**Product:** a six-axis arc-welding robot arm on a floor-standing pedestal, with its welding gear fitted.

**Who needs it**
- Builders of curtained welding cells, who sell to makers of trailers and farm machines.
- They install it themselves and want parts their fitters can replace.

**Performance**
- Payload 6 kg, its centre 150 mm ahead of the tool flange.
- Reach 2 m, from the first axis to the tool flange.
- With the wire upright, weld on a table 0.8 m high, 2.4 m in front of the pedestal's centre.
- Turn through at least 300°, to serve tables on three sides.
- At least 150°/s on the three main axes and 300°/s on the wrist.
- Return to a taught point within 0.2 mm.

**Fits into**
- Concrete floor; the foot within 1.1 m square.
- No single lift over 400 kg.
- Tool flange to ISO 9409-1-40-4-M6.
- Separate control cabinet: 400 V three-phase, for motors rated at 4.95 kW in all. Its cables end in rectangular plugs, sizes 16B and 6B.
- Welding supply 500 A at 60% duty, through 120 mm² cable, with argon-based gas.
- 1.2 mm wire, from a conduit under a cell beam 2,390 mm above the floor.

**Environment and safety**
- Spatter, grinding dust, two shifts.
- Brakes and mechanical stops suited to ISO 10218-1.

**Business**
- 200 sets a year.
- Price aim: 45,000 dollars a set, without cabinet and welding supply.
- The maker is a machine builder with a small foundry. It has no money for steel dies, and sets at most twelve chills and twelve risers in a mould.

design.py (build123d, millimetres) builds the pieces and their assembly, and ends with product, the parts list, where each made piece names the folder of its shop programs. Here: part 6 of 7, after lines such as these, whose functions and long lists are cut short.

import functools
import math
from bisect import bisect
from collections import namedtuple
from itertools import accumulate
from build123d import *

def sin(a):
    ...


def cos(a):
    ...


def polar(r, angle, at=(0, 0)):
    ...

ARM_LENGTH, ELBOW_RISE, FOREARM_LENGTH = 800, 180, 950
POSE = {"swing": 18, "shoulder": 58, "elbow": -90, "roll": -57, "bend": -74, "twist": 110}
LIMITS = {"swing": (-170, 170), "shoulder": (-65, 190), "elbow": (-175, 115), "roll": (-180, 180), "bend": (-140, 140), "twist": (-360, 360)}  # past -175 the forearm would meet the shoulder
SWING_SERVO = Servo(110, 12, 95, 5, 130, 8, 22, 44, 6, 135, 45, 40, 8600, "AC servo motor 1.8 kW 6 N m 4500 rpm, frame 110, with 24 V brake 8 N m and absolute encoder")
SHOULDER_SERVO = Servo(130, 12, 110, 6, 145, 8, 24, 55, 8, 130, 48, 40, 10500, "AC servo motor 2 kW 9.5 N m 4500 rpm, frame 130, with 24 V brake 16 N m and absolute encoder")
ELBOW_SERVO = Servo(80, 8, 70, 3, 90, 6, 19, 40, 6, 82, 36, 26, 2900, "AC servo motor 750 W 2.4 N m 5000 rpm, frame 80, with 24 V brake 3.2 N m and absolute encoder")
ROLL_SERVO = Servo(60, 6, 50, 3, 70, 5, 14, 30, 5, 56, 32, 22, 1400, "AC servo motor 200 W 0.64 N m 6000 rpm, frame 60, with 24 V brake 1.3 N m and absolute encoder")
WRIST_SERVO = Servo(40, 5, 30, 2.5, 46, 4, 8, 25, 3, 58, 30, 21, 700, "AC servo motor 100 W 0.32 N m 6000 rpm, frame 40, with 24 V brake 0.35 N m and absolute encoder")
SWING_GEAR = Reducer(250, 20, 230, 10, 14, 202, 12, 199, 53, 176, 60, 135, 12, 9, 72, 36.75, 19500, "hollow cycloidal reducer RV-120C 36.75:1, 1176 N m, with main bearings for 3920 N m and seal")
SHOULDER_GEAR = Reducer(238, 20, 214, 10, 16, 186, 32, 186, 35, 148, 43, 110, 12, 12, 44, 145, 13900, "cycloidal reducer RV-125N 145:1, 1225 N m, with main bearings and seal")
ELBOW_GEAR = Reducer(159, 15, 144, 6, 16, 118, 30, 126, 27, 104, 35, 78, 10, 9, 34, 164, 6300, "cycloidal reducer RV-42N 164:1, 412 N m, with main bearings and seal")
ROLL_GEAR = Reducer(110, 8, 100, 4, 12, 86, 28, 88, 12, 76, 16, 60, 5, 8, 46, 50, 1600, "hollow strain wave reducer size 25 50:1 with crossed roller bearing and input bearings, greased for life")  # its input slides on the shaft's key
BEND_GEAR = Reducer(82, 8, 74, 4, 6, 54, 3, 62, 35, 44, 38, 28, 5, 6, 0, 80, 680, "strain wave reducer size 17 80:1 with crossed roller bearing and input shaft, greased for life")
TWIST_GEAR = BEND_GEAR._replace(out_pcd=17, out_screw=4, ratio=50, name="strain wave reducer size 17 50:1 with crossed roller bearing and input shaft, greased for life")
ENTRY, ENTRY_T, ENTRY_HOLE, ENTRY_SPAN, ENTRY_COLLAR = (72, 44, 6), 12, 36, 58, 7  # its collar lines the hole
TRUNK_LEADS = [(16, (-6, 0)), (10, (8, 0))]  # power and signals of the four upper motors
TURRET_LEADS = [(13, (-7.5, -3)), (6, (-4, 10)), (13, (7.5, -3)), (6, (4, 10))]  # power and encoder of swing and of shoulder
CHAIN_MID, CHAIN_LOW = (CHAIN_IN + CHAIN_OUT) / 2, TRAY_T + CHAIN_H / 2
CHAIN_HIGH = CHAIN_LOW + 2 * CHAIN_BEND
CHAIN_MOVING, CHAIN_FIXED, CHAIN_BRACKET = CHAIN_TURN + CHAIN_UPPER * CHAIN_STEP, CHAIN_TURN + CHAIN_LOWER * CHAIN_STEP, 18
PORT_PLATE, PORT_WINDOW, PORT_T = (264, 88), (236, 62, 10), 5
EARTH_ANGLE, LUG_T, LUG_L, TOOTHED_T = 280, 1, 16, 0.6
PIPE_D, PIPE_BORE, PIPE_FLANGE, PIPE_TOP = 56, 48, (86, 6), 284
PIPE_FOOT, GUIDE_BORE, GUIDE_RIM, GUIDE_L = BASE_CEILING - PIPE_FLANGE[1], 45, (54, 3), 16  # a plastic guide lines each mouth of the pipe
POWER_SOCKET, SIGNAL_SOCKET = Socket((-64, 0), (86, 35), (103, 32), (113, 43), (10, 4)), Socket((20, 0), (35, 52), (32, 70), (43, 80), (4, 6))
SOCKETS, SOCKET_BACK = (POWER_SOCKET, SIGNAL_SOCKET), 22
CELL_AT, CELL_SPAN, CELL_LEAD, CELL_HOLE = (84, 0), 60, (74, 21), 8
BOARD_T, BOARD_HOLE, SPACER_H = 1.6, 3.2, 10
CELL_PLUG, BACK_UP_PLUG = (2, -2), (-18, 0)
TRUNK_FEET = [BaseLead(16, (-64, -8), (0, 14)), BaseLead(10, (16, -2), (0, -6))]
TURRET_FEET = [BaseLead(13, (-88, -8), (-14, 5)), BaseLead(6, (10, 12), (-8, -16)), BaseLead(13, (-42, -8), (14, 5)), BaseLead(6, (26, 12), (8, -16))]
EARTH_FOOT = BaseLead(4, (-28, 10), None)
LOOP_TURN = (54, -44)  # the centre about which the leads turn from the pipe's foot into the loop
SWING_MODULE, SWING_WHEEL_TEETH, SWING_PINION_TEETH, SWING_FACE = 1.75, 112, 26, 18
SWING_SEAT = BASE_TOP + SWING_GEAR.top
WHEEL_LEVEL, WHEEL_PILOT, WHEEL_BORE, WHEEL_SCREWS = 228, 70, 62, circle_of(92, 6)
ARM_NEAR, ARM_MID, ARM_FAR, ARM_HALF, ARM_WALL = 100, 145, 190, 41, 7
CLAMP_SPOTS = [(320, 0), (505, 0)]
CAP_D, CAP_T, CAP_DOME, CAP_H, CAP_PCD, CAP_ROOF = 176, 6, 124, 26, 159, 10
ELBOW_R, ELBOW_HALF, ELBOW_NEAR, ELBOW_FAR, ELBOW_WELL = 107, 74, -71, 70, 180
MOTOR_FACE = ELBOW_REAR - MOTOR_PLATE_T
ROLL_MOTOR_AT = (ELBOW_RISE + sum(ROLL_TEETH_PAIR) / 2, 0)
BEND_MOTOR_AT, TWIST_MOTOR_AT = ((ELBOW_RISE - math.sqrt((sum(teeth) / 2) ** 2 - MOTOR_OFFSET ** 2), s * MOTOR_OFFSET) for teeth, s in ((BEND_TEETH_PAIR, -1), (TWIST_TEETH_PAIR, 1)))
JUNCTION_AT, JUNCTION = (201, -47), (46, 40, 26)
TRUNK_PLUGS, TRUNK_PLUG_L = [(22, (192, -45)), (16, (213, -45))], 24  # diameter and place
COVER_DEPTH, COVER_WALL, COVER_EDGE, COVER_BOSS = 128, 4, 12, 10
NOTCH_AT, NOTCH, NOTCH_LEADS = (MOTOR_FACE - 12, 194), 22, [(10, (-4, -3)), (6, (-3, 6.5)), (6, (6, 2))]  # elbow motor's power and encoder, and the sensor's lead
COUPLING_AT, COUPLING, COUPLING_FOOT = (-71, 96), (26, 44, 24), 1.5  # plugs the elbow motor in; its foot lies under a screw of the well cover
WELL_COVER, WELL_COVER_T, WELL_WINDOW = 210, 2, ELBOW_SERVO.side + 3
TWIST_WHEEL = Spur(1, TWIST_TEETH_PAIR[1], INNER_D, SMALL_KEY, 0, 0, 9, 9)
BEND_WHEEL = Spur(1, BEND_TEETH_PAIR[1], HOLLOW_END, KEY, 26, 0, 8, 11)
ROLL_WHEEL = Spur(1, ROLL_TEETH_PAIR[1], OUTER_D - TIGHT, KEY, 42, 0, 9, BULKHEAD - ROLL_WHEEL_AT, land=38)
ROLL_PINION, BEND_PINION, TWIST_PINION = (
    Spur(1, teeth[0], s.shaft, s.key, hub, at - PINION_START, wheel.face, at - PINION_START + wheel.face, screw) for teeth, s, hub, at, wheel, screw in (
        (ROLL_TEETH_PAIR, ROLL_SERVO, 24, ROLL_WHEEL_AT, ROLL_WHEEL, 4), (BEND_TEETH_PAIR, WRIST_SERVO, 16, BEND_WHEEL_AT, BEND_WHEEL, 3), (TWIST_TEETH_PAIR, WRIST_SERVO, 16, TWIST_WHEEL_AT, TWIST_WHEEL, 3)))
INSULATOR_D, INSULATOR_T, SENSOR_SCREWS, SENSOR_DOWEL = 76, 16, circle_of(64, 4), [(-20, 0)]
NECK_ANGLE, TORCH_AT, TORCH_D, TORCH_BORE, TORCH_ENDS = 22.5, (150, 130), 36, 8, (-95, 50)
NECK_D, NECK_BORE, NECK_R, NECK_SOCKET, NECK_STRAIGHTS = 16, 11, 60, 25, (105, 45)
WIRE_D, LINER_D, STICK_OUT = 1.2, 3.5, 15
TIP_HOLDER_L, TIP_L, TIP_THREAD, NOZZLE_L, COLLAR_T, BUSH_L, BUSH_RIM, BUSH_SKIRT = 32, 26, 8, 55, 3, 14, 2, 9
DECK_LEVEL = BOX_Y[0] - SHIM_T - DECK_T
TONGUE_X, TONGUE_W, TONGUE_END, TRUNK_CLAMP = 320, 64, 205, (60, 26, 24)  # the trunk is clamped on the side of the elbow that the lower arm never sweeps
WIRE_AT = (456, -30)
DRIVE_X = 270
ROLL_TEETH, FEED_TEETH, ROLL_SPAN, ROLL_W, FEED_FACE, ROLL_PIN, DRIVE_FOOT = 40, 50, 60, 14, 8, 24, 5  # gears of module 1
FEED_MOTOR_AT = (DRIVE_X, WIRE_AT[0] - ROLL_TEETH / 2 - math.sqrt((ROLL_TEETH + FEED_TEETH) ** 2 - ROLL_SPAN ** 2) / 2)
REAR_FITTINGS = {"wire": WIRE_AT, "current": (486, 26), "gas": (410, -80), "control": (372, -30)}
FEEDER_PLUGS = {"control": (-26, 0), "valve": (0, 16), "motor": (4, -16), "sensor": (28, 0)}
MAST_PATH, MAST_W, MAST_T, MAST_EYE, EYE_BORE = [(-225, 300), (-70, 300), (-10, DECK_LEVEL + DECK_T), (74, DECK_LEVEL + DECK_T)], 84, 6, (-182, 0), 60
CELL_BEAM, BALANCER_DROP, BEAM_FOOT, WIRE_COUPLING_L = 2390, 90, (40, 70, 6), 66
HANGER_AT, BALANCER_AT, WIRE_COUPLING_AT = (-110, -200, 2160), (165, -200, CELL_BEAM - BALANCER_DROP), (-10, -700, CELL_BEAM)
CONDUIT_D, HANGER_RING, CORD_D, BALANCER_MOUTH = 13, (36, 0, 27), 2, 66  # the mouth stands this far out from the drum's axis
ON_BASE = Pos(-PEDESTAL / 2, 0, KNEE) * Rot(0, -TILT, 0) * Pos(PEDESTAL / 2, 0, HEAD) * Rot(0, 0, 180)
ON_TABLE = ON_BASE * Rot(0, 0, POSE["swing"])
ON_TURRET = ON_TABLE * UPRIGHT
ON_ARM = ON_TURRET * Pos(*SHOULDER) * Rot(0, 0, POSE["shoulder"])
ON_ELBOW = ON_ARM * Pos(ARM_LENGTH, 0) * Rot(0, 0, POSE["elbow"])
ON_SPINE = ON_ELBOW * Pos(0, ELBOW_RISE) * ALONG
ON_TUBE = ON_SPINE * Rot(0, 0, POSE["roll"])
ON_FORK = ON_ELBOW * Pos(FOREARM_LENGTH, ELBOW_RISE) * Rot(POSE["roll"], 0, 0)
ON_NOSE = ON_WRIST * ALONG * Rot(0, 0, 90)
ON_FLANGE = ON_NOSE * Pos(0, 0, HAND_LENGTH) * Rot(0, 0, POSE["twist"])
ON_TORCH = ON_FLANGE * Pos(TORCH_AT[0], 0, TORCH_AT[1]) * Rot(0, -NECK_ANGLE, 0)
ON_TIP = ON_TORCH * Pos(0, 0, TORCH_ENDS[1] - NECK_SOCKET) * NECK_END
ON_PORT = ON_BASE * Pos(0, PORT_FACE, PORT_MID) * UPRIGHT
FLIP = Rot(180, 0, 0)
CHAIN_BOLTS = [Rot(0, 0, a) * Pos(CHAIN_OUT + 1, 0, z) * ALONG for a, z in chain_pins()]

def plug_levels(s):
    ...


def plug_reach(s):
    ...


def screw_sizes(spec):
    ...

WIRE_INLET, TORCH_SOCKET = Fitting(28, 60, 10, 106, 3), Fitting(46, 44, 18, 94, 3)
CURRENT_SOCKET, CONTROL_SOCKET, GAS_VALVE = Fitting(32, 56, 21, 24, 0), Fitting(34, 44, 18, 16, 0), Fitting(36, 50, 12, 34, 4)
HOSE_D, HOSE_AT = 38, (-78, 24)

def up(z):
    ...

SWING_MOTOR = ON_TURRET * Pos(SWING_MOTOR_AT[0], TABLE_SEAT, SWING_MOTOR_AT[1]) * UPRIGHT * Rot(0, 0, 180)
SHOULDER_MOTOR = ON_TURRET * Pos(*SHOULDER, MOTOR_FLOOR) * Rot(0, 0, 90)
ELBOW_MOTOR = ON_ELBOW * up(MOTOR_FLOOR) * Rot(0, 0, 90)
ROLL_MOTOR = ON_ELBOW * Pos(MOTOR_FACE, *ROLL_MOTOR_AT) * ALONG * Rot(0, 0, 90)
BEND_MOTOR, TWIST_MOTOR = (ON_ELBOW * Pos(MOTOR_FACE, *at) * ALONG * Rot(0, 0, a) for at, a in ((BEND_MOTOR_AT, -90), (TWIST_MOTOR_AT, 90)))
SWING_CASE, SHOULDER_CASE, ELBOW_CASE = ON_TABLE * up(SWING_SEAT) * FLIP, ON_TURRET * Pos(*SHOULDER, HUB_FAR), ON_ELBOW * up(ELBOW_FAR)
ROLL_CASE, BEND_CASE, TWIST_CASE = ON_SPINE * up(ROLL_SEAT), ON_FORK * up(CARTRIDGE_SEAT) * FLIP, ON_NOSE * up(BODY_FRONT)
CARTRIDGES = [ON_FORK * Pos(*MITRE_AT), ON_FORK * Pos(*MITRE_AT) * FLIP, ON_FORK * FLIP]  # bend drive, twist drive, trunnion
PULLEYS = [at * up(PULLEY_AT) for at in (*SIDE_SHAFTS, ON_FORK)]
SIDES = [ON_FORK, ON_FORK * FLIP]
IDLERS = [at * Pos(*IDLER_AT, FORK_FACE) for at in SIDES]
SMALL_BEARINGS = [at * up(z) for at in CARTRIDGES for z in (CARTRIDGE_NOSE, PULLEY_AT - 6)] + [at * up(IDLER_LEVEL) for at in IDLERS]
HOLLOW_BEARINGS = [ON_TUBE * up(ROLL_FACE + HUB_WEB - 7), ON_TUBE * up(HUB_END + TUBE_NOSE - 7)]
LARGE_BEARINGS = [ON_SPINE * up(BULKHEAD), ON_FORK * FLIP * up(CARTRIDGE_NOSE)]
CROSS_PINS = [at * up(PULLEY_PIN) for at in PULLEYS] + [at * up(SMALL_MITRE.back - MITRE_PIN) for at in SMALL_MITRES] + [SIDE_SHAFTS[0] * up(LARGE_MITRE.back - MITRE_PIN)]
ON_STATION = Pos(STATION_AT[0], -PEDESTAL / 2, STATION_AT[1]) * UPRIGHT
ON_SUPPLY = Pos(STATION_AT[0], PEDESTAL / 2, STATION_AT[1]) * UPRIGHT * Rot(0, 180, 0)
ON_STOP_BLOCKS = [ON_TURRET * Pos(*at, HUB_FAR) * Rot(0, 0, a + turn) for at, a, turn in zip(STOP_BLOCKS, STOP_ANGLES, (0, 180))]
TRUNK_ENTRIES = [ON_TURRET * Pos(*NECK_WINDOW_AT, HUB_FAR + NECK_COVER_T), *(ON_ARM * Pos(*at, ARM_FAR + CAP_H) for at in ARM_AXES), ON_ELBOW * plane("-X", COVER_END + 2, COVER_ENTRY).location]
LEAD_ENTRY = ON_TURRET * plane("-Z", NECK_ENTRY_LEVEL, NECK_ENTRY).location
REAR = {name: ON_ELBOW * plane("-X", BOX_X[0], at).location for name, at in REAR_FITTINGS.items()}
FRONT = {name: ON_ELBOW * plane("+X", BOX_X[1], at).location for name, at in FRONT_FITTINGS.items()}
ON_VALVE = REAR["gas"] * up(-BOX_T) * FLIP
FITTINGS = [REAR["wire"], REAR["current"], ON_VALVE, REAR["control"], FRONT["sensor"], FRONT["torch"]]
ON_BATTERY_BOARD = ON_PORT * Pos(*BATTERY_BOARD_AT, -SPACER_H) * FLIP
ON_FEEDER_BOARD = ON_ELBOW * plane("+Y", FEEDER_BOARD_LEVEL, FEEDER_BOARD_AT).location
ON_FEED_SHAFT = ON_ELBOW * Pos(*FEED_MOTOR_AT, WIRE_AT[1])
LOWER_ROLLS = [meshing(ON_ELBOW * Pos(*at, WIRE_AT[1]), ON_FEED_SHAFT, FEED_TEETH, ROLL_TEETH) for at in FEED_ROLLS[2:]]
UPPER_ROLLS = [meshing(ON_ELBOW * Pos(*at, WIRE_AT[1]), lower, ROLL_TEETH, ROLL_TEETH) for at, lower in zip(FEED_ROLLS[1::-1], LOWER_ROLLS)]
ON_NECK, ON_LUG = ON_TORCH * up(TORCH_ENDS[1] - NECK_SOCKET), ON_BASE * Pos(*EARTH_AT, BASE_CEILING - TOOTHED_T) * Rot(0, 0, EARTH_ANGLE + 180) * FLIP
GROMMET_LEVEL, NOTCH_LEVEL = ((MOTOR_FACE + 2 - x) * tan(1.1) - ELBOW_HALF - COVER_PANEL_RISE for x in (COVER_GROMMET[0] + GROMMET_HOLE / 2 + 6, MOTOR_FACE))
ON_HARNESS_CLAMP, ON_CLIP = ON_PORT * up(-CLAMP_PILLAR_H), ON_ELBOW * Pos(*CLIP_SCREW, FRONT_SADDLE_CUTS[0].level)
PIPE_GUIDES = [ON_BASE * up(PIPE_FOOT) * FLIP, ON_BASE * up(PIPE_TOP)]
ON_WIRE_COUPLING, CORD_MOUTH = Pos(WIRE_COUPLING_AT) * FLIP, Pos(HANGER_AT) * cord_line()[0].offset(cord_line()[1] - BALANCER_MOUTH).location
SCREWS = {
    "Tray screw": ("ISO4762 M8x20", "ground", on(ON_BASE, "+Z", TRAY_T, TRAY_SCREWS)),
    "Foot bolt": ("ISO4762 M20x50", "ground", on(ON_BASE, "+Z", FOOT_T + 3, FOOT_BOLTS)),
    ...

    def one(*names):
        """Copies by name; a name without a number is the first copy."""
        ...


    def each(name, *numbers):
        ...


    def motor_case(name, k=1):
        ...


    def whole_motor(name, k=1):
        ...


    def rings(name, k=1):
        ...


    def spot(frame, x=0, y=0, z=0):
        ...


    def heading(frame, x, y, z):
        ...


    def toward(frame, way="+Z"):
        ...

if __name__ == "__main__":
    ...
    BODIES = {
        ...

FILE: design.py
        "elbow": one("Elbow housing", "Elbow reducer case", "Elbow O-ring", "Well cover", "Lead coupling", "Inspection lid", "Motor plate", "Junction block", "Motor cover", "Cover grommet", "Notch grommet", "Lead clip", "Trunk entry-4", "Large bearing outer",
                     "Bearing retainer", "Sleeve", "Nose ring", "Roll reducer case", "Support bearing outer", "Roll seal", "Rear saddle", "Front saddle", "Feeder deck", "Feeder insulator", "Feeder box",
                     "Feeder hood", "Hood window", "Wire drive", "Feed motor", "Wire inlet", "Current socket", "Gas valve", "Torch socket", "Feeder board", "Hose mast", "Hose eye", "Trunk clamp", "Elbow stop pin", "Elbow stop sleeve")
        + motor_case("Elbow") + motor_case("Roll") + motor_case("Wrist") + motor_case("Wrist", 2) + each("Plate dowel", 1, 2) + each("Cover pillar", 1, 2, 3)
        + [f"{name}-{k}" for name in ("Dowel", "Grease pipe", "Pressure arm", "Pressure spring", "Pressure knob") for k in (1, 2)]
        + each("End seal", 1, 2) + each("Control socket", 1, 2) + each("Lock nut", *range(1, 7)) + each("Board spacer", 5, 6, 7, 8) + each("Stop nut", *range(3, 9)) + each("Clinch nut", *range(1, 7)),
        "wire feed": one("Feed motor shaft"),
        **{f"feed roll {k}": each("Feed roll", k) for k in range(1, 5)},
        "elbow rotor": one("Elbow motor rotor", "Elbow reducer input"),
        "roll rotor": one("Roll motor rotor", "Roll pinion"),
        "bend rotor": one("Wrist motor rotor", "Bend pinion"),
        "twist rotor": one("Wrist motor rotor-2", "Twist pinion"),
        "outer shaft": one("Outer shaft", "Roll wheel", "Roll reducer input", "Large bearing inner", "Outer needle bearing", "Shaft seal") + each("Key", 1, 2),
        "forearm": one("Forearm hub", "Forearm tube", "Wrist fork", "Roll reducer output", "Support bearing inner", "Bend reducer case", "Large bearing inner-2") + each("Side cover", 1, 2)
        + each("Bearing cartridge", 1, 2, 3) + each("Shaft bearing outer", 1, 2) + each("Small bearing outer", *range(1, 7)) + each("Toothed belt", 1, 2)
        + each("Idler post", 1, 2) + each("Small bearing inner", 7, 8) + one("Seal track", "Tube seal", "Nose plate", "Zero hole plug") + each("Side seal", 1, 2, 3) + each("Dowel", 3, 4),
        "bend idler": one("Small bearing outer-7"),
        "twist idler": one("Small bearing outer-8"),
        "hollow shaft": one("Hollow shaft", "Mitre shaft", "Bend wheel", "Circlip", "Large shim", "Hollow mitre gear", "Inner needle bearing") + each("Key", 3, 4) + each("Shaft bearing inner", 1, 2)
        + each("Miniature bearing outer", 1, 2),
        "inner shaft": one("Inner shaft", "Twist wheel", "E-clip", "Small key", "Small mitre gear", "Cross pin-5") + each("Small shim", 1, 2) + each("Miniature bearing inner", 1, 2),
        "bend shaft": one("Bend shaft", "Large mitre gear", "Pulley") + each("Cross pin", 1, 9) + each("Small bearing inner", 1, 2),
        "twist shaft": one("Cross shaft", "Small mitre gear-2", "Pulley-2") + each("Cross pin", 2, 6) + each("Small bearing inner", 3, 4),
        "cross shaft": one("Cross shaft-2", "Small mitre gear-3", "Open pulley") + each("Cross pin", 3, 7) + each("Small bearing inner", 5, 6),
        "bend input": one("Bend reducer input", "Open pulley-2", "Cross pin-4"),
        "wrist": one("Wrist body", "Bend reducer output", "Large bearing outer-2", "Twist reducer case", "Nose cap", "Flange seal"),
        "twist input": one("Twist reducer input", "Small mitre gear-4", "Cross pin-8"),
        "flange": one("Tool flange", "Twist reducer output", "Insulating flange", "Collision sensor", "Torch holder", "Torch body", "Torch neck", "Neck sleeve", "Tip holder", "Contact tip", "Nozzle bush", "Gas nozzle")
        + one("Neck pin", "Neck boot") + each("Tool washer", 1, 2, 3, 4) + each("Dowel", 5, 6, 7, 8),
    }
    for name, (_, carrier, _) in SCREWS.items():
        BODIES[carrier] += each(name)

    def joined(kind, *pairs):
        return [[*one(a, b), kind] for a, b in pairs]

    JOINS = [
        *joined("weld", *((a, b) for a in ("Floor plate", "Top plate") for b in ("Cheek", "Cheek-2", "Front wall", "Back wall")), *((a, b) for a in ("Cheek", "Cheek-2") for b in ("Front wall", "Back wall")),
                *((g, b) for g, wall in zip(each("Gusset", 1, 2, 3, 4), ("Back wall", "Cheek-2", "Front wall", "Cheek")) for b in (wall, "Floor plate")),
                *(("Chain tray", b) for b in ("Guide drum", "Tray rim", "Drum post", "Drum post-2")), *(("Guide drum", b) for b in ("Drum post", "Drum post-2", "Chain shelf"))),  # MAG fillets
        *joined("press", ("Foot dowel", "Top plate"), ("Foot diamond pin", "Top plate"), ("Plate dowel", "Elbow housing"), ("Plate dowel-2", "Elbow housing"),
                *zip(each("Dowel", *range(1, 9)), ("Elbow housing", "Sleeve", "Forearm hub", "Forearm tube", "Tool flange", "Insulating flange", "Collision sensor", "Collision sensor")),
                *zip(each("Stop dowel", 1, 2, 3), ("Turret", "Turret", "Lower arm")), ("Neck pin", "Torch neck"), ("Seal track", "Forearm hub"),
                ("Tube seal", "Forearm tube"), *((f"Side seal-{k}", f"Bearing cartridge-{k}") for k in (1, 2, 3)),
                ("Pipe seal", "Turret"), ("Roll seal", "Nose ring"), ("Flange seal", "Nose cap"), ("Shaft seal", "Outer shaft"), ("Pipe guide", "Cable pipe"), ("Pipe guide-2", "Cable pipe"),
                ("Wheel bearing inner", "Swing wheel"), ("Support bearing outer", "Nose ring"), ("Large bearing inner", "Outer shaft"), ("Large bearing outer-2", "Wrist body"),
                ("Shaft bearing inner", "Hollow shaft"), ("Shaft bearing inner-2", "Mitre shaft"),
                *((f"Small bearing inner-{k}", ("Bend shaft", "Cross shaft", "Cross shaft-2")[(k - 1) // 2]) for k in range(1, 7)),
                ("Miniature bearing inner", "Inner shaft"), ("Miniature bearing inner-2", "Inner shaft"),
                ("Outer needle bearing", "Outer shaft"), ("Inner needle bearing", "Mitre shaft"),
                ("Roll wheel", "Outer shaft"), ("Hollow shaft", "Mitre shaft"), ("Hollow mitre gear", "Mitre shaft"),
                *((f"Cross pin-{k + 1}", shaft) for k, shaft in enumerate(("Bend shaft", "Cross shaft", "Cross shaft-2", "Bend reducer input", "Inner shaft", "Cross shaft", "Cross shaft-2", "Twist reducer input", "Bend shaft"))),
                *((f"Clinch nut-{k}", "Feeder box") for k in range(1, 7))),
        *joined("press", ("Gas nozzle", "Nozzle bush"), ("Neck sleeve", "Torch neck"), ("Neck boot", "Torch body"),  # pushed on by hand: spring rings grip the nozzle, and the others are stretched or squeezed
                ("Swing stop sleeve", "Swing stop pin"), ("Elbow stop sleeve", "Elbow stop pin"), ("Zero hole plug", "Wrist fork")),
        *joined("clamp", ("Torch holder", "Torch body"), ("Torch body", "Torch neck")),
        *joined("glue", ("Hood window", "Feeder hood"), ("Stop pad", "Stop block"), ("Stop pad-2", "Stop block-2"), ("End seal", "Feeder box"), ("End seal-2", "Feeder box")),  # elastic adhesive
        *joined("glue", ("Elbow stop pin", "Elbow housing"), ("Small bearing inner-7", "Idler post"), ("Small bearing inner-8", "Idler post-2")),  # retaining compound
        *joined("snap", ("Cover grommet", "Motor cover"), ("Table grommet", "Turret"), ("Hose eye", "Hose mast"), ("Battery grommet", "Connector plate"), ("Circlip", "Hollow shaft"), ("E-clip", "Inner shaft")),
    ]

    def hinge(name, carrier, moves, frame):
        limits = {"range": [v - POSE[name] for v in LIMITS[name]]} if name in LIMITS else {}
        return {"name": name, "type": "hinge", "on": carrier, "moves": moves, "at": spot(frame), "axis": toward(frame), **limits}

    JOINTS = [
        hinge("swing", "ground", "turret", ON_BASE * up(SWING_SEAT)), hinge("shoulder", "turret", "lower arm", SHOULDER_CASE), hinge("elbow", "lower arm", "elbow", ELBOW_CASE),
        hinge("roll", "elbow", "forearm", ROLL_CASE), hinge("bend", "forearm", "wrist", ON_FORK), hinge("twist", "wrist", "flange", TWIST_CASE),
        *(hinge(name, carrier, name, frame) for name, carrier, frame in (
            ("swing wheel", "turret", ON_TABLE * up(WHEEL_LEVEL)), ("swing rotor", "turret", SWING_MOTOR), ("shoulder rotor", "turret", SHOULDER_MOTOR), ("elbow rotor", "elbow", ELBOW_MOTOR),
            ("outer shaft", "elbow", LARGE_BEARINGS[0]), ("roll rotor", "elbow", ROLL_MOTOR), ("bend rotor", "elbow", BEND_MOTOR), ("twist rotor", "elbow", TWIST_MOTOR),
            ("hollow shaft", "forearm", HOLLOW_BEARINGS[0]), ("inner shaft", "forearm", HOLLOW_BEARINGS[1]), ("bend shaft", "forearm", SMALL_BEARINGS[0]),
            ("twist shaft", "forearm", SMALL_BEARINGS[2]), ("cross shaft", "wrist", SMALL_BEARINGS[4]), ("bend input", "forearm", PULLEYS[3]), ("twist input", "wrist", TWIST_CASE),
            ("bend idler", "forearm", SMALL_BEARINGS[6]), ("twist idler", "forearm", SMALL_BEARINGS[7]),
            ("wire feed", "elbow", ON_FEED_SHAFT), *((f"feed roll {k + 1}", "elbow", at) for k, at in enumerate(LOWER_ROLLS + UPPER_ROLLS)))),
        {**hinge("hanger", "ground", "hanger", CORD_MOUTH), "type": "ball", "slack": True},  # it swings on the balancer's cord
    ]

    def geared(follows, drive, ratio, a, b):
        return {"follows": follows, "drive": drive, "ratio": ratio, "between": one(a, b)}

    def belted(follows, drive, a, b, belt):
        return {"follows": follows, "drive": drive, "between": one(a, b), "belt": belt}

    def reduced(follows, name, ratio):
        return {**geared(follows, name.lower(), ratio, f"{name} reducer input", f"{name} reducer output"), "unit": True}

    # The wrist is a differential: the bend motor also turns with the roll (35/27), and the twist motor with the roll (30/25) and the bend, as the controller commands. Here each follows its own axis only
    COUPLES = [
        reduced("swing wheel", "Swing", SWING_GEAR.ratio), geared("swing rotor", "swing wheel", SWING_WHEEL_TEETH / SWING_PINION_TEETH, "Swing pinion", "Swing wheel"),
        reduced("shoulder rotor", "Shoulder", SHOULDER_GEAR.ratio), reduced("elbow rotor", "Elbow", -ELBOW_GEAR.ratio),
        reduced("outer shaft", "Roll", -ROLL_GEAR.ratio), geared("roll rotor", "outer shaft", -ROLL_WHEEL.teeth / ROLL_PINION.teeth, "Roll pinion", "Roll wheel"),
        reduced("bend input", "Bend", -BEND_GEAR.ratio), belted("bend shaft", "bend input", "Pulley", "Open pulley-2", "Toothed belt-1"),
        geared("hollow shaft", "bend shaft", 1, "Hollow mitre gear", "Large mitre gear"), geared("bend rotor", "hollow shaft", -BEND_WHEEL.teeth / BEND_PINION.teeth, "Bend pinion", "Bend wheel"),
        reduced("twist input", "Twist", -TWIST_GEAR.ratio), geared("cross shaft", "twist input", -1, "Small mitre gear-3", "Small mitre gear-4"),
        belted("twist shaft", "cross shaft", "Pulley-2", "Open pulley", "Toothed belt-2"),
        geared("inner shaft", "twist shaft", 1, "Small mitre gear", "Small mitre gear-2"), geared("twist rotor", "inner shaft", -TWIST_WHEEL.teeth / TWIST_PINION.teeth, "Twist pinion", "Twist wheel"),
        {**belted("bend idler", "bend input", "Small bearing outer-7", "Open pulley-2", "Toothed belt-1"), "crossed": True},
        {**belted("twist idler", "twist shaft", "Small bearing outer-8", "Pulley-2", "Toothed belt-2"), "crossed": True},
        *(geared(f"feed roll {k}", "wire feed", -FEED_TEETH / ROLL_TEETH, f"Feed roll-{k}", "Feed motor shaft") for k in (1, 2)),
        *(geared(f"feed roll {k + 2}", f"feed roll {k}", -1, f"Feed roll-{k + 2}", f"Feed roll-{k}") for k in (1, 2)),
    ]

    def drive(joint, motor, k, rated, peak, speed, **more):
        return {"joint": joint, "by": [f"{motor} motor stator-{k}", f"{motor} motor rotor-{k}"], "rated": rated, "peak": peak, "speed": speed, "brake": True, **more}

    def seats(*points):
        return {"features": [{"at": list(at), "size": "H7"} for at in points]}

    # ------------------------------------------------------------ order of assembly
    def fit(copies, frame=Location(), way="+Z", travel=200):
        return {"put": one(*copies) if isinstance(copies, list) else one(copies) if copies[0] != "@" else [copies], "from": toward(frame, way), "travel": travel}

    def tighten(name, *numbers):
        spec, _, seats = SCREWS[name]
        return fit(each(name, *numbers), seats[numbers[0] - 1 if numbers else 0], travel=screw_sizes(spec)[1] + 2)

    def group(name, first, *steps):
        return {"group": name, "steps": [{"put": one(*first) if isinstance(first, list) else one(first)}, *steps]}

    def pinned(k):
        return fit(f"Cross pin-{k}", CROSS_PINS[k - 1], "+X", 26)

    def keyed(name, frame, across=6):
        return {"put": [name], "path": [[across * v for v in toward(frame, "+X")], [60 * v for v in toward(frame, "-Z")]]}

    def cartridge(k, shaft, gear, pin, pulley):
        """Each bearing is pressed onto the shaft by its inner ring, and slides into the cartridge."""
        at = CARTRIDGES[k - 1]
        return (group(f"side shaft {k}", shaft, fit(rings("Small bearing", 2 * k - 1), at, "+Z", 50), fit(gear, at, "-Z", 30), pinned(pin)),
                group(f"cartridge {k}", f"Bearing cartridge-{k}", fit(f"Side seal-{k}", at, "-Z", 20), fit(f"@side shaft {k}", at, "-Z", 60), fit(rings("Small bearing", 2 * k), at, "+Z", 20), fit(pulley, at, "+Z", 25), pinned(k)))

    def unit(name, *parts):
        return [f"{name} reducer {part}" for part in parts or ("case", "output", "input")]

    def round_corner(copies, *moves):
        """Moves (way, travel) in the elbow's frame, from the place outward."""
        return {"put": copies, "path": [[travel * v for v in toward(ON_ELBOW, way)] for way, travel in moves]}

    def panel_fitting(k, name, travel):
        return fit(f"Lock nut-{k}", ON_ELBOW, "+Y", 200), fit(name, FITTINGS[k - 1], "+Z", travel)

    ORDER = [
        {"put": one("Floor plate")}, fit("Front wall", way="-X", travel=600), fit("Back wall", way="+X", travel=600), fit("Cheek", way="-Y"), fit("Cheek-2", way="+Y"),
        fit("Gusset", way="+X"), fit("Gusset-2", way="+Y"), fit("Gusset-3", way="-X"), fit("Gusset-4", way="-Y"), fit("Top plate", ON_BASE),
        group("guide", "Chain tray", fit("Guide drum", ON_BASE), fit("Tray rim", ON_BASE), fit(each("Drum post", 1, 2), ON_BASE, travel=260), fit("Chain shelf", ON_BASE)),
        fit("@guide", ON_BASE), tighten("Tray screw"),
        fit(["Foot dowel", "Foot diamond pin"], ON_BASE, travel=30), {"put": one("Energy chain", "Chain head", *each("Chain bolt", *range(1, len(CHAIN_BOLTS) + 1))), "in_place": "wound"}, tighten("Chain foot screw"),
        fit(each("Stop nut", 1, 2), ON_BASE, "-Z", 15),
        group("swing gear", unit("Swing"), fit("Swing O-ring", ON_BASE, travel=60), fit("Swing wheel", ON_BASE, travel=30), tighten("Swing wheel screw"), fit(rings("Wheel bearing"), ON_BASE, travel=20)),
        group("connectors", "Connector plate", fit("Battery grommet", ON_PORT, travel=15), fit(each("Board spacer", 1, 2, 3, 4), ON_PORT, "-Z", 20), fit("Battery board", ON_PORT, "-Z", 20), tighten("Battery board screw"),
              fit(["Power socket", "Signal socket", "Encoder battery"], ON_PORT, travel=40), tighten("Socket screw"),
              fit(each("Clamp pillar", 1, 2, 3, 4), ON_PORT, "-Z", 20), fit("Harness clamp", ON_PORT, "-Z", 20), tighten("Harness clamp screw")),
        group("foot", "Base", tighten("Base plug"), fit("Swing stop pin", ON_BASE, travel=100), tighten("Stop pin screw"), fit("Swing stop sleeve", ON_BASE, travel=40), tighten("Swing drain plug"),
              fit("Earth washer", ON_LUG, travel=130), fit("Earth lug", ON_LUG, travel=130), tighten("Earth screw")),
        group("pipe", "Cable pipe", *(fit(f"Pipe guide-{k + 1}", at, travel=20) for k, at in enumerate(PIPE_GUIDES))),
        group("swing", "Turret", tighten("Neck plug"), fit("Pipe seal", ON_BASE, "-Z", 150), fit("@swing gear", ON_BASE, "-Z", 150), tighten("Swing case screw"), fit("@foot", ON_BASE, "-Z", 120), tighten("Swing output screw"),
              fit("@pipe", ON_BASE, "-Z", 300), tighten("Pipe screw"), fit("Eye bolt", ON_TURRET, "-X", 30), fit("Table grommet", ON_BASE, travel=30)),
        fit("@swing", ON_BASE, travel=300), fit(each("Foot washer", 1, 2, 3, 4), ON_BASE, travel=20), tighten("Foot bolt"), fit("@connectors", ON_PORT, travel=200), tighten("Connector plate screw"),
        group("swing motor", whole_motor("Swing"), fit("Swing pinion", SWING_MOTOR, travel=50), tighten("Swing pinion screw")), fit("@swing motor", SWING_MOTOR, "-Z", 80), tighten("Swing motor screw"), tighten("Swing grease plug"),
        group("shoulder gear", unit("Shoulder", "case", "output"), fit("Shoulder O-ring", ON_ARM, "-Z", 40)), fit("@shoulder gear", ON_ARM, travel=80), tighten("Shoulder case screw"),
        tighten("Shoulder grease plug"), group("shoulder motor", whole_motor("Shoulder"), fit("Shoulder reducer input", ON_ARM, travel=60), tighten("Shoulder input screw")), fit("@shoulder motor", ON_ARM, "-Z", 200), tighten("Shoulder motor screw"),
        fit(each("Stop dowel", 1, 2), ON_ARM, travel=40), *(group(f"stop {k}", f"Stop block-{k}", fit(f"Stop pad-{k}", ON_STOP_BLOCKS[k - 1], "+Y", 20)) for k in (1, 2)),
        fit("@stop 1", ON_ARM, travel=40), fit("@stop 2", ON_ARM, travel=40), tighten("Stop block screw"), fit("Neck cover", ON_ARM, travel=40), tighten("Neck cover screw"),
        fit("Trunk entry", ON_ARM, travel=20), tighten("Neck entry screw", 1, 2), fit("Lead entry", LEAD_ENTRY, travel=20), tighten("Neck entry screw", 3, 4),
        group("lower arm", "Lower arm", fit("Stop dowel-3", ON_ARM, "-Z", 30), fit("Stop dog", ON_ARM, "-Z", 30), tighten("Stop dog screw"), fit("Arm plate", ON_ARM, "-Z", 30), fit(each("Plate washer", 1, 2, 3, 4), ON_ARM, "-Z", 20),
              tighten("Arm plate screw"), fit(each("Hose clamp", 1, 2), ON_ARM, travel=30), tighten("Hose clamp screw")),
        fit("@lower arm", ON_ARM, travel=60), tighten("Shoulder output screw"),
        group("elbow gear", unit("Elbow", "case", "output"), fit("Elbow O-ring", ON_ARM, "-Z", 40)),
        group("elbow", "Elbow housing", fit("@elbow gear", ON_ARM, travel=60), tighten("Elbow case screw"), fit(each("Grease pipe", 1, 2), ON_ARM, "-Z", 70), tighten("Elbow grease plug"),
              fit("Well cover", ON_ARM, "-Z", 30), fit("Lead coupling", ON_ARM, "-Z", 30), tighten("Well cover screw"),
              fit("Inspection lid", ON_ARM, "-Z", 30), tighten("Lid screw"), tighten("Gear room plug", 1), tighten("Gear room plug", 2), tighten("Housing plug", 1, 2), tighten("Housing plug", 3, 4),
              fit("Elbow stop pin", ON_ARM, travel=100), fit("Elbow stop sleeve", ON_ARM, travel=40)),
        fit("@elbow", ON_ARM, "-Z", 80), tighten("Elbow output screw"), fit(each("Arm cap", 1, 2), ON_ARM, travel=30), tighten("Arm cap screw"), fit(each("Trunk entry", 2, 3), ON_ARM, travel=20), tighten("Cap entry screw"),
        group("elbow motor", whole_motor("Elbow"), fit("Elbow reducer input", ON_ARM, travel=60), tighten("Elbow input screw")), fit("@elbow motor", ON_ARM, "-Z", 200), tighten("Elbow motor screw"),
        fit("Dowel", ON_SPINE, travel=20), fit("Sleeve", ON_SPINE, travel=30), tighten("Sleeve screw"), fit("Dowel-2", ON_SPINE, travel=20), fit("Nose ring", ON_SPINE, travel=30), tighten("Nose ring screw"),
        group("outer shaft", "Outer shaft", fit("Shaft seal", ON_SPINE, "-Z", 20), fit("Outer needle bearing", ON_SPINE, "-Z", 20), fit(rings("Large bearing"), ON_SPINE, "-Z", 30), fit("Bearing retainer", ON_SPINE, "-Z", 30),
              fit(each("Key", 1, 2), ON_SPINE, "+X", 10), fit("Roll wheel", ON_SPINE, "-Z", 20)),
        fit("@outer shaft", ON_SPINE, "-Z", 420), tighten("Retainer screw"), fit(unit("Roll"), ON_SPINE, travel=100), tighten("Roll case screw"), fit(rings("Support bearing"), ON_SPINE, travel=30), fit("Roll seal", ON_SPINE, travel=20),
        group("hub", "Forearm hub", fit("Seal track", ON_SPINE, "-Z", 30), fit("Dowel-3", ON_SPINE, travel=20)), fit("@hub", ON_SPINE, travel=40), tighten("Roll output screw"),
        # Everything that is pressed onto the wrist's shafts goes on at the bench, where their ends can be backed up.
        group("inner shaft", "Inner shaft", fit(rings("Miniature bearing", 2), ON_SPINE, travel=30), fit("Small shim-2", ON_SPINE, travel=20), fit("Small mitre gear", ON_SPINE, travel=20), pinned(5)),
        group("hollow shaft", "Mitre shaft", fit("Inner needle bearing", ON_SPINE, "-Z", 40), fit("Hollow shaft", ON_SPINE, "-Z", 30), fit(rings("Shaft bearing", 2), ON_SPINE, travel=30)),
        group("forearm", "Forearm tube", fit("Tube seal", ON_SPINE, travel=20), fit("@hollow shaft", ON_SPINE, travel=700), fit("Nose plate", ON_SPINE, travel=20), tighten("Nose plate screw"),
              fit("Large shim", ON_SPINE, travel=20), fit("Key-4", ON_TUBE, "+X", 10), fit("Hollow mitre gear", ON_SPINE, travel=20), fit(rings("Shaft bearing"), ON_SPINE, "-Z", 420),
              fit("@inner shaft", ON_SPINE, travel=700), fit(rings("Miniature bearing"), ON_SPINE, "-Z", 20), fit("Dowel-4", ON_SPINE, travel=20), fit("Wrist fork", ON_SPINE, travel=90), tighten("Fork screw")),
        fit("@forearm", ON_SPINE, travel=480), tighten("Tube screw"),
        *cartridge(1, "Bend shaft", "Large mitre gear", 9, "Pulley"), *cartridge(2, "Cross shaft", "Small mitre gear-2", 6, "Pulley-2"), *cartridge(3, "Cross shaft-2", "Small mitre gear-3", 7, "Open pulley"),
        group("twist gear", unit("Twist"), fit("Small mitre gear-4", ON_NOSE, "-Z", 20), pinned(8)),
        group("bend gear", unit("Bend"), fit("Open pulley-2", ON_FORK, travel=25), pinned(4)),
        *(group(f"idler {k}", f"Idler post-{k}", fit(rings("Small bearing", k + 6), IDLERS[k - 1], travel=15)) for k in (1, 2)),
        fit("@cartridge 1", CARTRIDGES[0], travel=60), tighten("Cartridge screw", 1, 2, 3, 4), fit("@cartridge 2", CARTRIDGES[1], travel=60), tighten("Cartridge screw", 5, 6, 7, 8),
        fit("Wrist body", ON_FORK, "+X", 120), fit("@bend gear", ON_FORK, travel=50), tighten("Bend case screw"), fit(each("Bend output screw"), ON_FORK, "-Z", 110), fit(rings("Large bearing", 2), CARTRIDGES[2], travel=30),
        fit("@cartridge 3", CARTRIDGES[2], travel=60), tighten("Cartridge screw", 9, 10, 11, 12),
        {"put": each("Toothed belt", 1, 2), "in_place": "wound"},  # laid round the flanged pulley, then slipped onto the open one
        *(step for k in (1, 2) for step in (fit(f"@idler {k}", IDLERS[k - 1], travel=40), tighten("Idler screw", k))),
        fit("Zero hole plug", SIDES[1], travel=15), fit("Side cover", SIDES[0], travel=40), tighten("Side cover screw", *range(1, 7)), fit("Side cover-2", SIDES[1], travel=40), tighten("Side cover screw", *range(7, 13)),
        fit("@twist gear", ON_NOSE, travel=50), fit("Nose cap", ON_NOSE, travel=50), tighten("Nose cap screw"), fit("Flange seal", ON_NOSE, travel=20),

        # The dowels of flange and torch mount are pressed in at the bench, so that no press goes through the wrist's bearings.
        group("tool flange", "Tool flange", fit("Dowel-5", ON_FLANGE, travel=20)),
        fit("@tool flange", ON_NOSE, travel=30), tighten("Twist output screw"), *(tighten(name, k) for name in ("Fork grease plug", "Wrist grease plug") for k in (1, 2)),
        keyed("Key-3", ON_TUBE), fit("Bend wheel", ON_SPINE, "-Z", 60), fit("Circlip", ON_SPINE, "-Z", 60), fit("Small shim", ON_SPINE, "-Z", 60),
        keyed("Small key-1", ON_TUBE), fit("Twist wheel", ON_SPINE, "-Z", 60), keyed("E-clip-1", ON_TUBE, 11),
        fit(each("Plate dowel", 1, 2), ON_SPINE, "-Z", 30), fit("Motor plate", ON_SPINE, "-Z", 60), tighten("Motor plate screw"),
        group("roll motor", whole_motor("Roll"), fit("Roll pinion", ON_SPINE, travel=40), tighten("Roll pinion screw")), fit("@roll motor", ON_SPINE, "-Z", 60), tighten("Roll motor screw"),
        group("bend motor", whole_motor("Wrist"), fit("Bend pinion", ON_SPINE, travel=40), tighten("Bend pinion screw")), fit("@bend motor", ON_SPINE, "-Z", 60),
        group("twist motor", whole_motor("Wrist", 2), fit("Twist pinion", ON_SPINE, travel=40), tighten("Twist pinion screw")), fit("@twist motor", ON_SPINE, "-Z", 60),
        fit("Junction block", ON_SPINE, "-Z", 130), tighten("Wrist motor screw"), fit(each("Cover pillar", 1, 2, 3), ON_SPINE, "-Z", 20), fit("Notch grommet", ON_ELBOW, "-Z", 20), fit("Motor cover", ON_SPINE, "-Z", 140), tighten("Motor cover screw"),
        fit("Trunk entry-4", ON_SPINE, "-Z", 20), tighten("Cover entry screw"), fit("Cover grommet", ON_ELBOW, "-Z", 20),
        fit("Chain driver", ON_BASE, travel=30), tighten("Driver screw"), tighten("Chain head screw"),
        fit("Motor guard", ON_TURRET, "-Z", 80), tighten("Guard screw"),
        fit(["Rear saddle", "Front saddle"], ON_ELBOW, "+Y", 40), tighten("Rear saddle screw"), tighten("Front saddle screw"), fit("Lead clip", ON_ELBOW, "-Z", 20), tighten("Clip screw"),
        group("deck", "Feeder deck", fit("Feeder insulator", ON_ELBOW, "+Y", 20), tighten("Insulator screw")), fit("@deck", ON_ELBOW, "+Y", 40), tighten("Deck screw"),
        *(round_corner(each("Stop nut", k, k + 2, k + 4), ("-Y", 12), (way, 100)) for k, way in ((3, "-Z"), (4, "+Z"))),
        fit("Trunk clamp", ON_ELBOW, "-Y", 20), tighten("Trunk clamp screw"), fit("Hose mast", ON_ELBOW, "+Y", 40), tighten("Mast screw"), fit("Hose eye", ON_ELBOW, "+Y", 20),
        group("box", "Feeder box", *(round_corner(each("Clinch nut", k, k + 1, k + 2), (way, 10), ("+Y", 160)) for k, way in ((1, "+Z"), (4, "-Z")))),
        *(group(f"roll pair {k}", f"Feed roll-{k}", fit(f"Feed roll-{k + 2}", ON_ELBOW, "+Y", 20)) for k in (1, 2)),
        group("wire drive", ["Wire drive", "Feed motor", "Feed motor shaft", *each("Pressure arm", 1, 2)], tighten("Feed motor screw"), *(fit(f"@roll pair {k}", ON_ELBOW, "-Z", 40) for k in (1, 2)), tighten("Feed roll screw"),
              fit(each("Pressure spring", 1, 2), ON_ELBOW, "+Y", 40), fit(each("Pressure knob", 1, 2), ON_ELBOW, "+Y", 20)),
        fit("@box", ON_ELBOW, "+Y", 40), fit("@wire drive", ON_ELBOW, "+Y", 220), tighten("Wire drive screw"),
        *panel_fitting(4, "Control socket", 40), round_corner(one("Gas valve"), ("+X", 40), ("+Y", 200)), fit("Lock nut-3", ON_ELBOW, "-X", 40), *panel_fitting(1, "Wire inlet", 120),
        *panel_fitting(2, "Current socket", 40), *panel_fitting(5, "Control socket-2", 40), *panel_fitting(6, "Torch socket", 110),
        fit(each("Board spacer", 5, 6, 7, 8), ON_ELBOW, "+Y", 20), fit("Feeder board", ON_ELBOW, "+Y", 20), tighten("Feeder board screw"),
        fit(each("End seal", 1, 2), ON_ELBOW, "+Y", 200),
        group("hood", "Feeder hood", fit("Hood window", ON_ELBOW, "-Y", 220)), fit("@hood", ON_ELBOW, "+Y", 220), tighten("Hood screw", 1, 2, 3), tighten("Hood screw", 4, 5, 6),
        group("insulating flange", "Insulating flange", fit("Dowel-6", ON_FLANGE, travel=20)), group("sensor", "Collision sensor", fit(each("Dowel", 7, 8), ON_FLANGE, travel=20)),
        fit("@insulating flange", ON_FLANGE, travel=20), fit(each("Tool washer", 1, 2, 3, 4), ON_FLANGE, travel=20), tighten("Tool screw"),
        fit("@sensor", ON_FLANGE, travel=20), tighten("Sensor screw"),
        fit("Torch holder", ON_FLANGE, travel=20), tighten("Holder screw"), fit("Torch body", ON_TORCH, "-Z", 70), tighten("Clamp screw"),
        group("neck", "Torch neck", fit("Neck pin", ON_NECK, "-X", 10), {"put": one("Neck sleeve"), "in_place": "threaded"}), fit("@neck", ON_TORCH, travel=40), tighten("Neck screw"),
        {"put": one("Neck boot"), "in_place": "threaded"}, fit("Tip holder", ON_TIP, travel=20), fit("Contact tip", ON_TIP, travel=20), fit("Nozzle bush", ON_TIP, travel=70), fit("Gas nozzle", ON_TIP, travel=70),
        fit("Cleaning station", ON_STATION, travel=40), tighten("Station screw"), fit("Supply box", ON_SUPPLY, travel=40), tighten("Supply box screw"),
        fit(["Conduit balancer", "Conduit hanger"], way="-Y"), fit("Wire coupling", way="-Y"),
    ]

    # ------------------------------------------------------------ cables
    # Rails, all from the controller's cabinet through the two sockets on the base; its two-channel stop circuit cuts the six amplifiers and drops the brakes:
    #   motor power, 400 V three-phase from six amplifiers, on 24 poles of the power socket (those of swing and shoulder are doubled): 19 A peak to swing and 20 A to shoulder
    #     (4 x 2.5 mm2, 13 across), 8 A to elbow (4 x 1 mm2, 10 across), 3 A to each wrist motor (4 x 0.5 mm2, 7 across);
    #   brakes, 24 V 3 A from the brake output, on 12 poles of the power socket and two cores in each motor's power lead;
    #   encoders, 5 V 1.2 A and a serial pair each, on the 24 poles of the signal socket;
    #   encoder back-up, 3.6 V 1 mA, from the battery through the battery board to the encoder leads behind the signal socket;
    #   protective earth, from the power socket to the earth screw in the base's bare iron, and as a core in each motor's power lead; fuses and breakers are in the cabinet.
    # Swing and shoulder have leads of their own; a trunk of two screened, twistable cables takes the other four motors to the junction block behind the elbow:
    #   power and brakes (4 x 1 and 19 x 0.5 mm2, 16 across) and encoders (12 pairs of 0.14 mm2, 10 across). At shoulder and elbow its free loop twists by less than 180 degrees a metre.
    # At the swing all six leads have over 1.1 m between the base's clamp and the turret's frames, and twist by less than 155 degrees a metre.
    # From the welding supply, through supply box, energy chain and dress hose: welding current 40 V 500 A at 60% duty, on 120 mm2, to the current socket and the torch; gas to the valve;
    #   feed motor 42 V 3 A with its encoder, and 24 V 0.3 A to the feeder board, which switches the gas valve and passes the collision sensor on to the stop circuit.
    # The sensor's second switch reaches the stop circuit's other channel by a lead along the forearm, two cores of the trunk and two poles of the power socket.
    # Both of the sensor's leads hang in a loop ahead of the feeder, which pays out for roll, bend and twist.
    def via(carrier, frame, at, along=None):
        return [carrier, spot(frame, *at), *([heading(frame, *along)] if along else [])]

    def cable(d, finish, *through):
        return {"d": d, "finish": finish, "through": list(through)}

    X, Y, Z, BACK_X, BACK_Y, BACK_Z = (1, 0, 0), (0, 1, 0), (0, 0, 1), (-1, 0, 0), (0, -1, 0), (0, 0, -1)
    RUBBER, HOSE, LEAD_COLOUR = "black rubber", "#33302c rubber", "#6e5a3a plastic"
    POLES = (-1, "red plastic"), (1, "black plastic")

    def socket_back(at, way):
        return via("ground", ON_PORT, (*at, PORT_T - SOCKET_BACK), way)

    def clamped(lead):
        """From the back of a socket through the harness clamp."""
        return [socket_back(lead.clamp, BACK_Z), via("ground", ON_HARNESS_CLAMP, (*lead.clamp, -ENTRY_T - 2), BACK_Z)]

    def clockwise(r, angles, z, at=(0, 0)):
        return [via("ground", ON_BASE, (*polar(r, a, at), z), (*polar(1, a - 90), 0)) for a in angles]

    def up_the_pipe(lead):
        """From the clamp, round the loop, to the top of the cable pipe; the leads keep their places side by side."""
        (x, y), foot = lead.pipe, PIPE_FOOT - GUIDE_RIM[1]
        turn, rise = LOOP_TURN[0] - x, y - LOOP_TURN[1]
        return [*clamped(lead), *clockwise(math.hypot(*LOOP_TURN) + turn, (180, 125, 70, 15), foot - rise), *clockwise(turn, (-40, -85, -130, -180), foot - rise, LOOP_TURN),
                via("ground", ON_BASE, (x, LOOP_TURN[1] + rise * sin(45), foot - rise * cos(45)), (0, 1, 1)), *(via("ground", ON_BASE, (x, y, z), Z) for z in (foot, PIPE_TOP + 1))]

    def through_entry(carrier, frame, at, way, wall):
        """Two points in an entry frame's hole; way: 1 outward, -1 inward."""
        return [via(carrier, frame, (*at, z), (0, 0, way)) for z in (-wall, ENTRY_T + 2)[::way]]

    def into_plug(carrier, motor, s, k):
        return via(carrier, motor, (0, plug_reach(s), plug_levels(s)[k]), BACK_Y)

    def turret_lead(n, inside, outside, motor, s):
        d, at = TURRET_LEADS[n]
        return cable(d, LEAD_COLOUR, *up_the_pipe(TURRET_FEET[n]), *map(turret, inside), *through_entry("turret", LEAD_ENTRY, at, 1, 14), *map(turret, outside), into_plug("turret", motor, s, n % 2))

    def trunk(k, inside, behind):
        (d, at), (neck, shoulder_cap, elbow_cap, cover) = TRUNK_LEADS[k], TRUNK_ENTRIES
        x, clamp_y = at[0], DECK_LEVEL - TRUNK_CLAMP[1] / 2
        return cable(d, RUBBER, *up_the_pipe(TRUNK_FEET[k]), *map(turret, inside), *through_entry("turret", neck, at, 1, 16),
                     *(turret((a + x, b, c)) for a, b, c in ((88, 366, 220), (120, 392, 380), (178, 470, 475), (222, 560, 440), (214, 579, 330))), *through_entry("lower arm", shoulder_cap, at, -1, CAP_ROOF),
                     *(arm((a, x, 152), X) for a in (60, ARM_LENGTH - 60)), *through_entry("lower arm", elbow_cap, at, 1, CAP_ROOF),
                     *(elbow((a + x, b - x, c)) for a, b, c in ((40, 18, 410), (185, 125, 510), (308, 266, 405))), *(elbow((TONGUE_X + x, clamp_y, z), BACK_Z) for z in (TONGUE_END + 5, TONGUE_END - 40)),
                     elbow((290 + x, 296, 55 - x)), *(elbow((a, 292, -8 - x), BACK_X) for a in (170, 20)), *map(elbow, behind), *through_entry("elbow", cover, at, -1, COVER_BOSS - 2),
                     elbow((MOTOR_FACE - JUNCTION[0] - TRUNK_PLUG_L, *TRUNK_PLUGS[k][1]), X))

    def elbow(at, along=None):
        return via("elbow", ON_ELBOW, at, along)

    def arm(at, along=None):
        return via("lower arm", ON_ARM, at, along)

    def turret(at, along=None):
        return via("turret", ON_TURRET, at, along)

    def at_fitting(frame, z, way):
        return via("elbow", frame, (0, 0, z), (0, 0, way))

    def feeder_lead(d, start, bends, frame, z):
        return cable(d, HOSE, elbow((MAST_EYE[0] + start[0], MAST_PATH[0][1] + 20, start[1]), Y), *(elbow(p) for p in bends), at_fitting(frame, z, -1))

    def on_board(plug):
        return via("elbow", ON_FEEDER_BOARD, (*FEEDER_PLUGS[plug], BOARD_T + 6), BACK_Z)

    def out_of_cover(k):
        x, y = (a + b for a, b in zip(NOTCH_AT, NOTCH_LEADS[k][1]))
        return [elbow((x, y, z), BACK_Z) for z in (OUTSIDE, NOTCH_LEVEL - 3)]

    def elbow_leads(k, dx, before, after):
        """From the junction block to the coupling, and on to the motor's plug."""
        d, x, z = NOTCH_LEADS[k][0], COUPLING_AT[0] + dx, ELBOW_NEAR - WELL_COVER_T - COUPLING[2] / 2
        into, out = (elbow((x, COUPLING_AT[1] + s * COUPLING[1] / 2, z), BACK_Y) for s in (1, -1))
        return [cable(d, LEAD_COLOUR, *out_of_cover(k), *map(elbow, before), into),
                cable(d, LEAD_COLOUR, out, *map(elbow, after), into_plug("elbow", ELBOW_MOTOR, ELBOW_SERVO, k))]

    def into_sensor(side):
        return via("flange", ON_FLANGE * Rot(0, 0, 45), (INSULATOR_D / 2 + 10, side, INSULATOR_T + 20), BACK_X)

    def wrist_lead(motor, s, k, side, start, bends):
        """Power (k = 0) or encoder, from the junction block into one side of a motor's plug."""
        return cable((7, 5)[k], LEAD_COLOUR, *start, *map(elbow, bends), via("elbow", motor, (side * 0.14 * s.side, 0.6 * s.side, plug_levels(s)[k]), (-side, 0, 0)))

    def between_motors(x):
        return [elbow((x, MOTOR_GAP, z), Z) for z in (INSIDE, 8)]

    LOW, OUTSIDE, INSIDE = JUNCTION_AT[0] - JUNCTION[1] / 2, JUNCTION_AT[1] - JUNCTION[2] / 2, JUNCTION_AT[1] + JUNCTION[2] / 2
    MOTOR_GAP = (ROLL_MOTOR_AT[0] - ROLL_SERVO.side / 2 + TWIST_MOTOR_AT[0] + WRIST_SERVO.side / 2) / 2
    CABLES = [
        trunk(0, [(23, 334, -14), (65, 363, 7)], [(-109, 290, -15), (-174, 281, -29), (-190, 229, -37)]),
        trunk(1, [(6, 338, 6), (65, 374, -2)], [(-123, 289, -45), (-169, 273, -51), (-177, 232, -45)]),
        turret_lead(0, [(-8, 361, 11), (60, 395, 19)], [(88, 388, -185), (35, 415, -268)], SWING_MOTOR, SWING_SERVO),
        turret_lead(1, [(4, 336, -4), (77, 349, 17)], [(80, 400, -205), (30, 456, -258)], SWING_MOTOR, SWING_SERVO),
        turret_lead(2, [(37, 354, 26), (88, 388, 16)], [(100, 440, -140), (42, 530, -168)], SHOULDER_MOTOR, SHOULDER_SERVO),
        turret_lead(3, [(21, 334, -2), (87, 359, 15)], [(80, 450, -165), (48, 545, -208)], SHOULDER_MOTOR, SHOULDER_SERVO),
        *elbow_leads(0, -4, [(-36, 186, -112), (-68, 164, -111)], [(-91, 40, -85), (-98, 20, -97), (-88, 5, -111)]),
        *elbow_leads(1, 6, [(-31, 197, -127), (-63, 165, -124)], [(-86, 38, -102), (-98, 10, -129)]),
        wrist_lead(ROLL_MOTOR, ROLL_SERVO, 0, -1, between_motors(-12), [(-17, 184, 50), (-57, 182, 59)]),
        wrist_lead(ROLL_MOTOR, ROLL_SERVO, 1, -1, between_motors(-34), [(-48, 191, 30), (-80, 191, 39)]),
        wrist_lead(TWIST_MOTOR, WRIST_SERVO, 0, 1, between_motors(-24), [(-35, 194, 33), (-63, 189, 43)]),
        wrist_lead(TWIST_MOTOR, WRIST_SERVO, 1, 1, between_motors(-42), [(-52, 189, 27), (-86, 192, 34)]),
        wrist_lead(BEND_MOTOR, WRIST_SERVO, 0, 1, [elbow((-18, LOW, -47), BACK_Y)], [(-23, 137, -51), (-55, 125, -49)]),
        wrist_lead(BEND_MOTOR, WRIST_SERVO, 1, 1, [elbow((-38, LOW, -56), BACK_Y)], [(-44, 145, -58), (-80, 127, -54)]),
        *(cable(1.5, colour, via("ground", ON_PORT, (CELL_LEAD[0] + s * 1.25, CELL_LEAD[1], PORT_T + 4), BACK_Z), via("ground", ON_PORT, (CELL_LEAD[0] + s * 1.25, CELL_LEAD[1], -22), BACK_Z),
                via("ground", ON_BATTERY_BOARD, (CELL_PLUG[0] + s * 1.25, CELL_PLUG[1], BOARD_T + 4), BACK_Z)) for s, colour in POLES),
        *(cable(1.5, colour, via("ground", ON_BATTERY_BOARD, (BACK_UP_PLUG[0] + s * 1.25, BACK_UP_PLUG[1], BOARD_T + 4), Z), socket_back((SIGNAL_SOCKET.at[0] + 12 + s * 1.25, -6), Z)) for s, colour in POLES),
        cable(EARTH_FOOT.d, "#8aa82a plastic", *clamped(EARTH_FOOT), via("ground", ON_BASE, (-6, -106, 98)), via("ground", ON_LUG, (-LUG_L, 0, 3), X)),
        cable(HOSE_D, HOSE, via("ground", ON_SUPPLY, (0, 144, 52), Y), *(via("ground", ON_BASE, p) for p in ((-23, -312, -200), (-15, -376, -84), (-56, -396, -4), (-138, -372, 39))),
              via("ground", ON_BASE * Rot(0, 0, CHAIN_FIXED + CHAIN_BRACKET), (CHAIN_MID, 0, CHAIN_LOW), BACK_Y)),
        cable(HOSE_D, HOSE, via("turret", ON_BASE * Rot(0, 0, CHAIN_MOVING + CHAIN_BRACKET), (CHAIN_MID, 0, CHAIN_HIGH), Y), turret((-335, 305, -50)), turret((-205, 390, 70)), turret((-50, 490, 205)),
              turret((95, 610, 295)), arm((95, 45, 310)), arm((205, -36, 265)), *(arm((x + dx, HOSE_AT[0], ARM_FAR + HOSE_AT[1]), X) for x, _ in CLAMP_SPOTS for dx in (-16, 16)), arm((640, -40, 290)), arm((765, 65, 415)),
              elbow((-140, 75, 340)), elbow((-182, 150, 140)), elbow((MAST_EYE[0], MAST_PATH[0][1] - 15, 0), Y), elbow((MAST_EYE[0], MAST_PATH[0][1] + 22, 0), Y)),
        feeder_lead(21, (-6, 6), [(-165, 395, 14), (-100, 452, 24), (-20, 484, 26)], REAR["current"], CURRENT_SOCKET.height),
        feeder_lead(12, (6, -8), [(-140, 372, -30), (-50, 398, -68)], ON_VALVE * FLIP, GAS_VALVE.tail),
        feeder_lead(12, (9, 6), [(-135, 385, -5), (-55, 378, -22)], REAR["control"], CONTROL_SOCKET.height),
        cable(CONDUIT_D, "#5a4030 plastic", via("ground", ON_WIRE_COUPLING, (0, 0, WIRE_COUPLING_L), Z),
              *(via("ground", Pos(HANGER_AT), p) for p in ((112, -480, -300), (165, -290, -480), (190, -70, -320), (150, -8, -90))),
              *(via("hanger", Pos(HANGER_AT), (x, 0, 0), BACK_X) for x in (40, -20)), via("ground", Pos(HANGER_AT), (-750, -20, -22)), elbow((-190, 270, -55)), elbow((-170, 385, -50)), elbow((-70, 445, -35)),
              at_fitting(REAR["wire"], WIRE_INLET.height, -1)),
        cable(21, "black rubber", at_fitting(REAR["current"], -CURRENT_SOCKET.tail, -1), elbow((290, REAR_FITTINGS["current"][0], 40), X), elbow((380, WIRE_AT[0], WIRE_AT[1] + 9), BACK_Z)),
        cable(6, "blue plastic", at_fitting(ON_VALVE, GAS_VALVE.height, 1), elbow((350, 425, -80)), elbow((385, WIRE_AT[0], WIRE_AT[1] - 9), Z)),
        cable(6, LEAD_COLOUR, at_fitting(REAR["control"], -CONTROL_SOCKET.tail, -1), elbow((200, 380, -75)), elbow((275, 382, -88)), on_board("control")),
        cable(3, "red plastic", elbow((130, REAR_FITTINGS["gas"][0], REAR_FITTINGS["gas"][1] - 18), BACK_Z), elbow((200, 400, -112)), elbow((300, 385, -104)), on_board("valve")),
        cable(6, LEAD_COLOUR, elbow((DRIVE_X + 34, FEED_MOTOR_AT[1], 35), X), elbow((362, 400, 0)), elbow((352, 392, -58)), on_board("motor")),
        cable(4, LEAD_COLOUR, at_fitting(FRONT["sensor"], -CONTROL_SOCKET.tail, -1), elbow((378, 385, -62)), on_board("sensor")),
        cable(8, "#b8c4d0 plastic", via("ground", ON_STATION, (20, -191, 150), BACK_Y), via("ground", ON_STATION, (-5, -250, 150), BACK_X), via("ground", ON_STATION, (-92, -120, 150), Y)),
        cable(WIRE_D, "copper", at_fitting(REAR["wire"], -WIRE_INLET.tail, -1), at_fitting(FRONT["torch"], -TORCH_SOCKET.tail, 1)),  # welding wire, through the rolls
        cable(LINER_D, "steel", via("flange", ON_TORCH, (0, 0, TORCH_ENDS[0]), Z), via("flange", ON_NECK, (0, 0, NECK_STRAIGHTS[0]), Z), via("flange", ON_TIP, (0, 0, -NECK_STRAIGHTS[1]), Z),
              via("flange", ON_TIP, (0, 0, TIP_HOLDER_L - TIP_THREAD), Z)),  # the wire's liner
        cable(WIRE_D, "copper", *(via("flange", ON_TIP, (0, 0, TIP_HOLDER_L + z), Z) for z in (-TIP_THREAD, TIP_L + STICK_OUT))),  # welding wire, out of the tip
        cable(32, HOSE, at_fitting(FRONT["torch"], TORCH_SOCKET.height, 1), elbow((625, 485, -45)), elbow((777, 528, -60)), elbow((910, 572, -50)), elbow((990, 545, 30)), elbow((962, 420, 105)),
              via("flange", ON_TORCH, (0, 0, TORCH_ENDS[0]), Z)),
        cable(7, RUBBER, at_fitting(FRONT["sensor"], CONTROL_SOCKET.height, 1), elbow((590, 345, -30)), elbow((700, 312, -25)), elbow((762, 360, -15)), elbow((690, 442, 0)), elbow((570, 440, 15)),
              elbow((545, 350, 35)), elbow((640, 285, 75)), elbow((770, 225, 160)), elbow((870, 150, 172)), into_sensor(-3.5)),
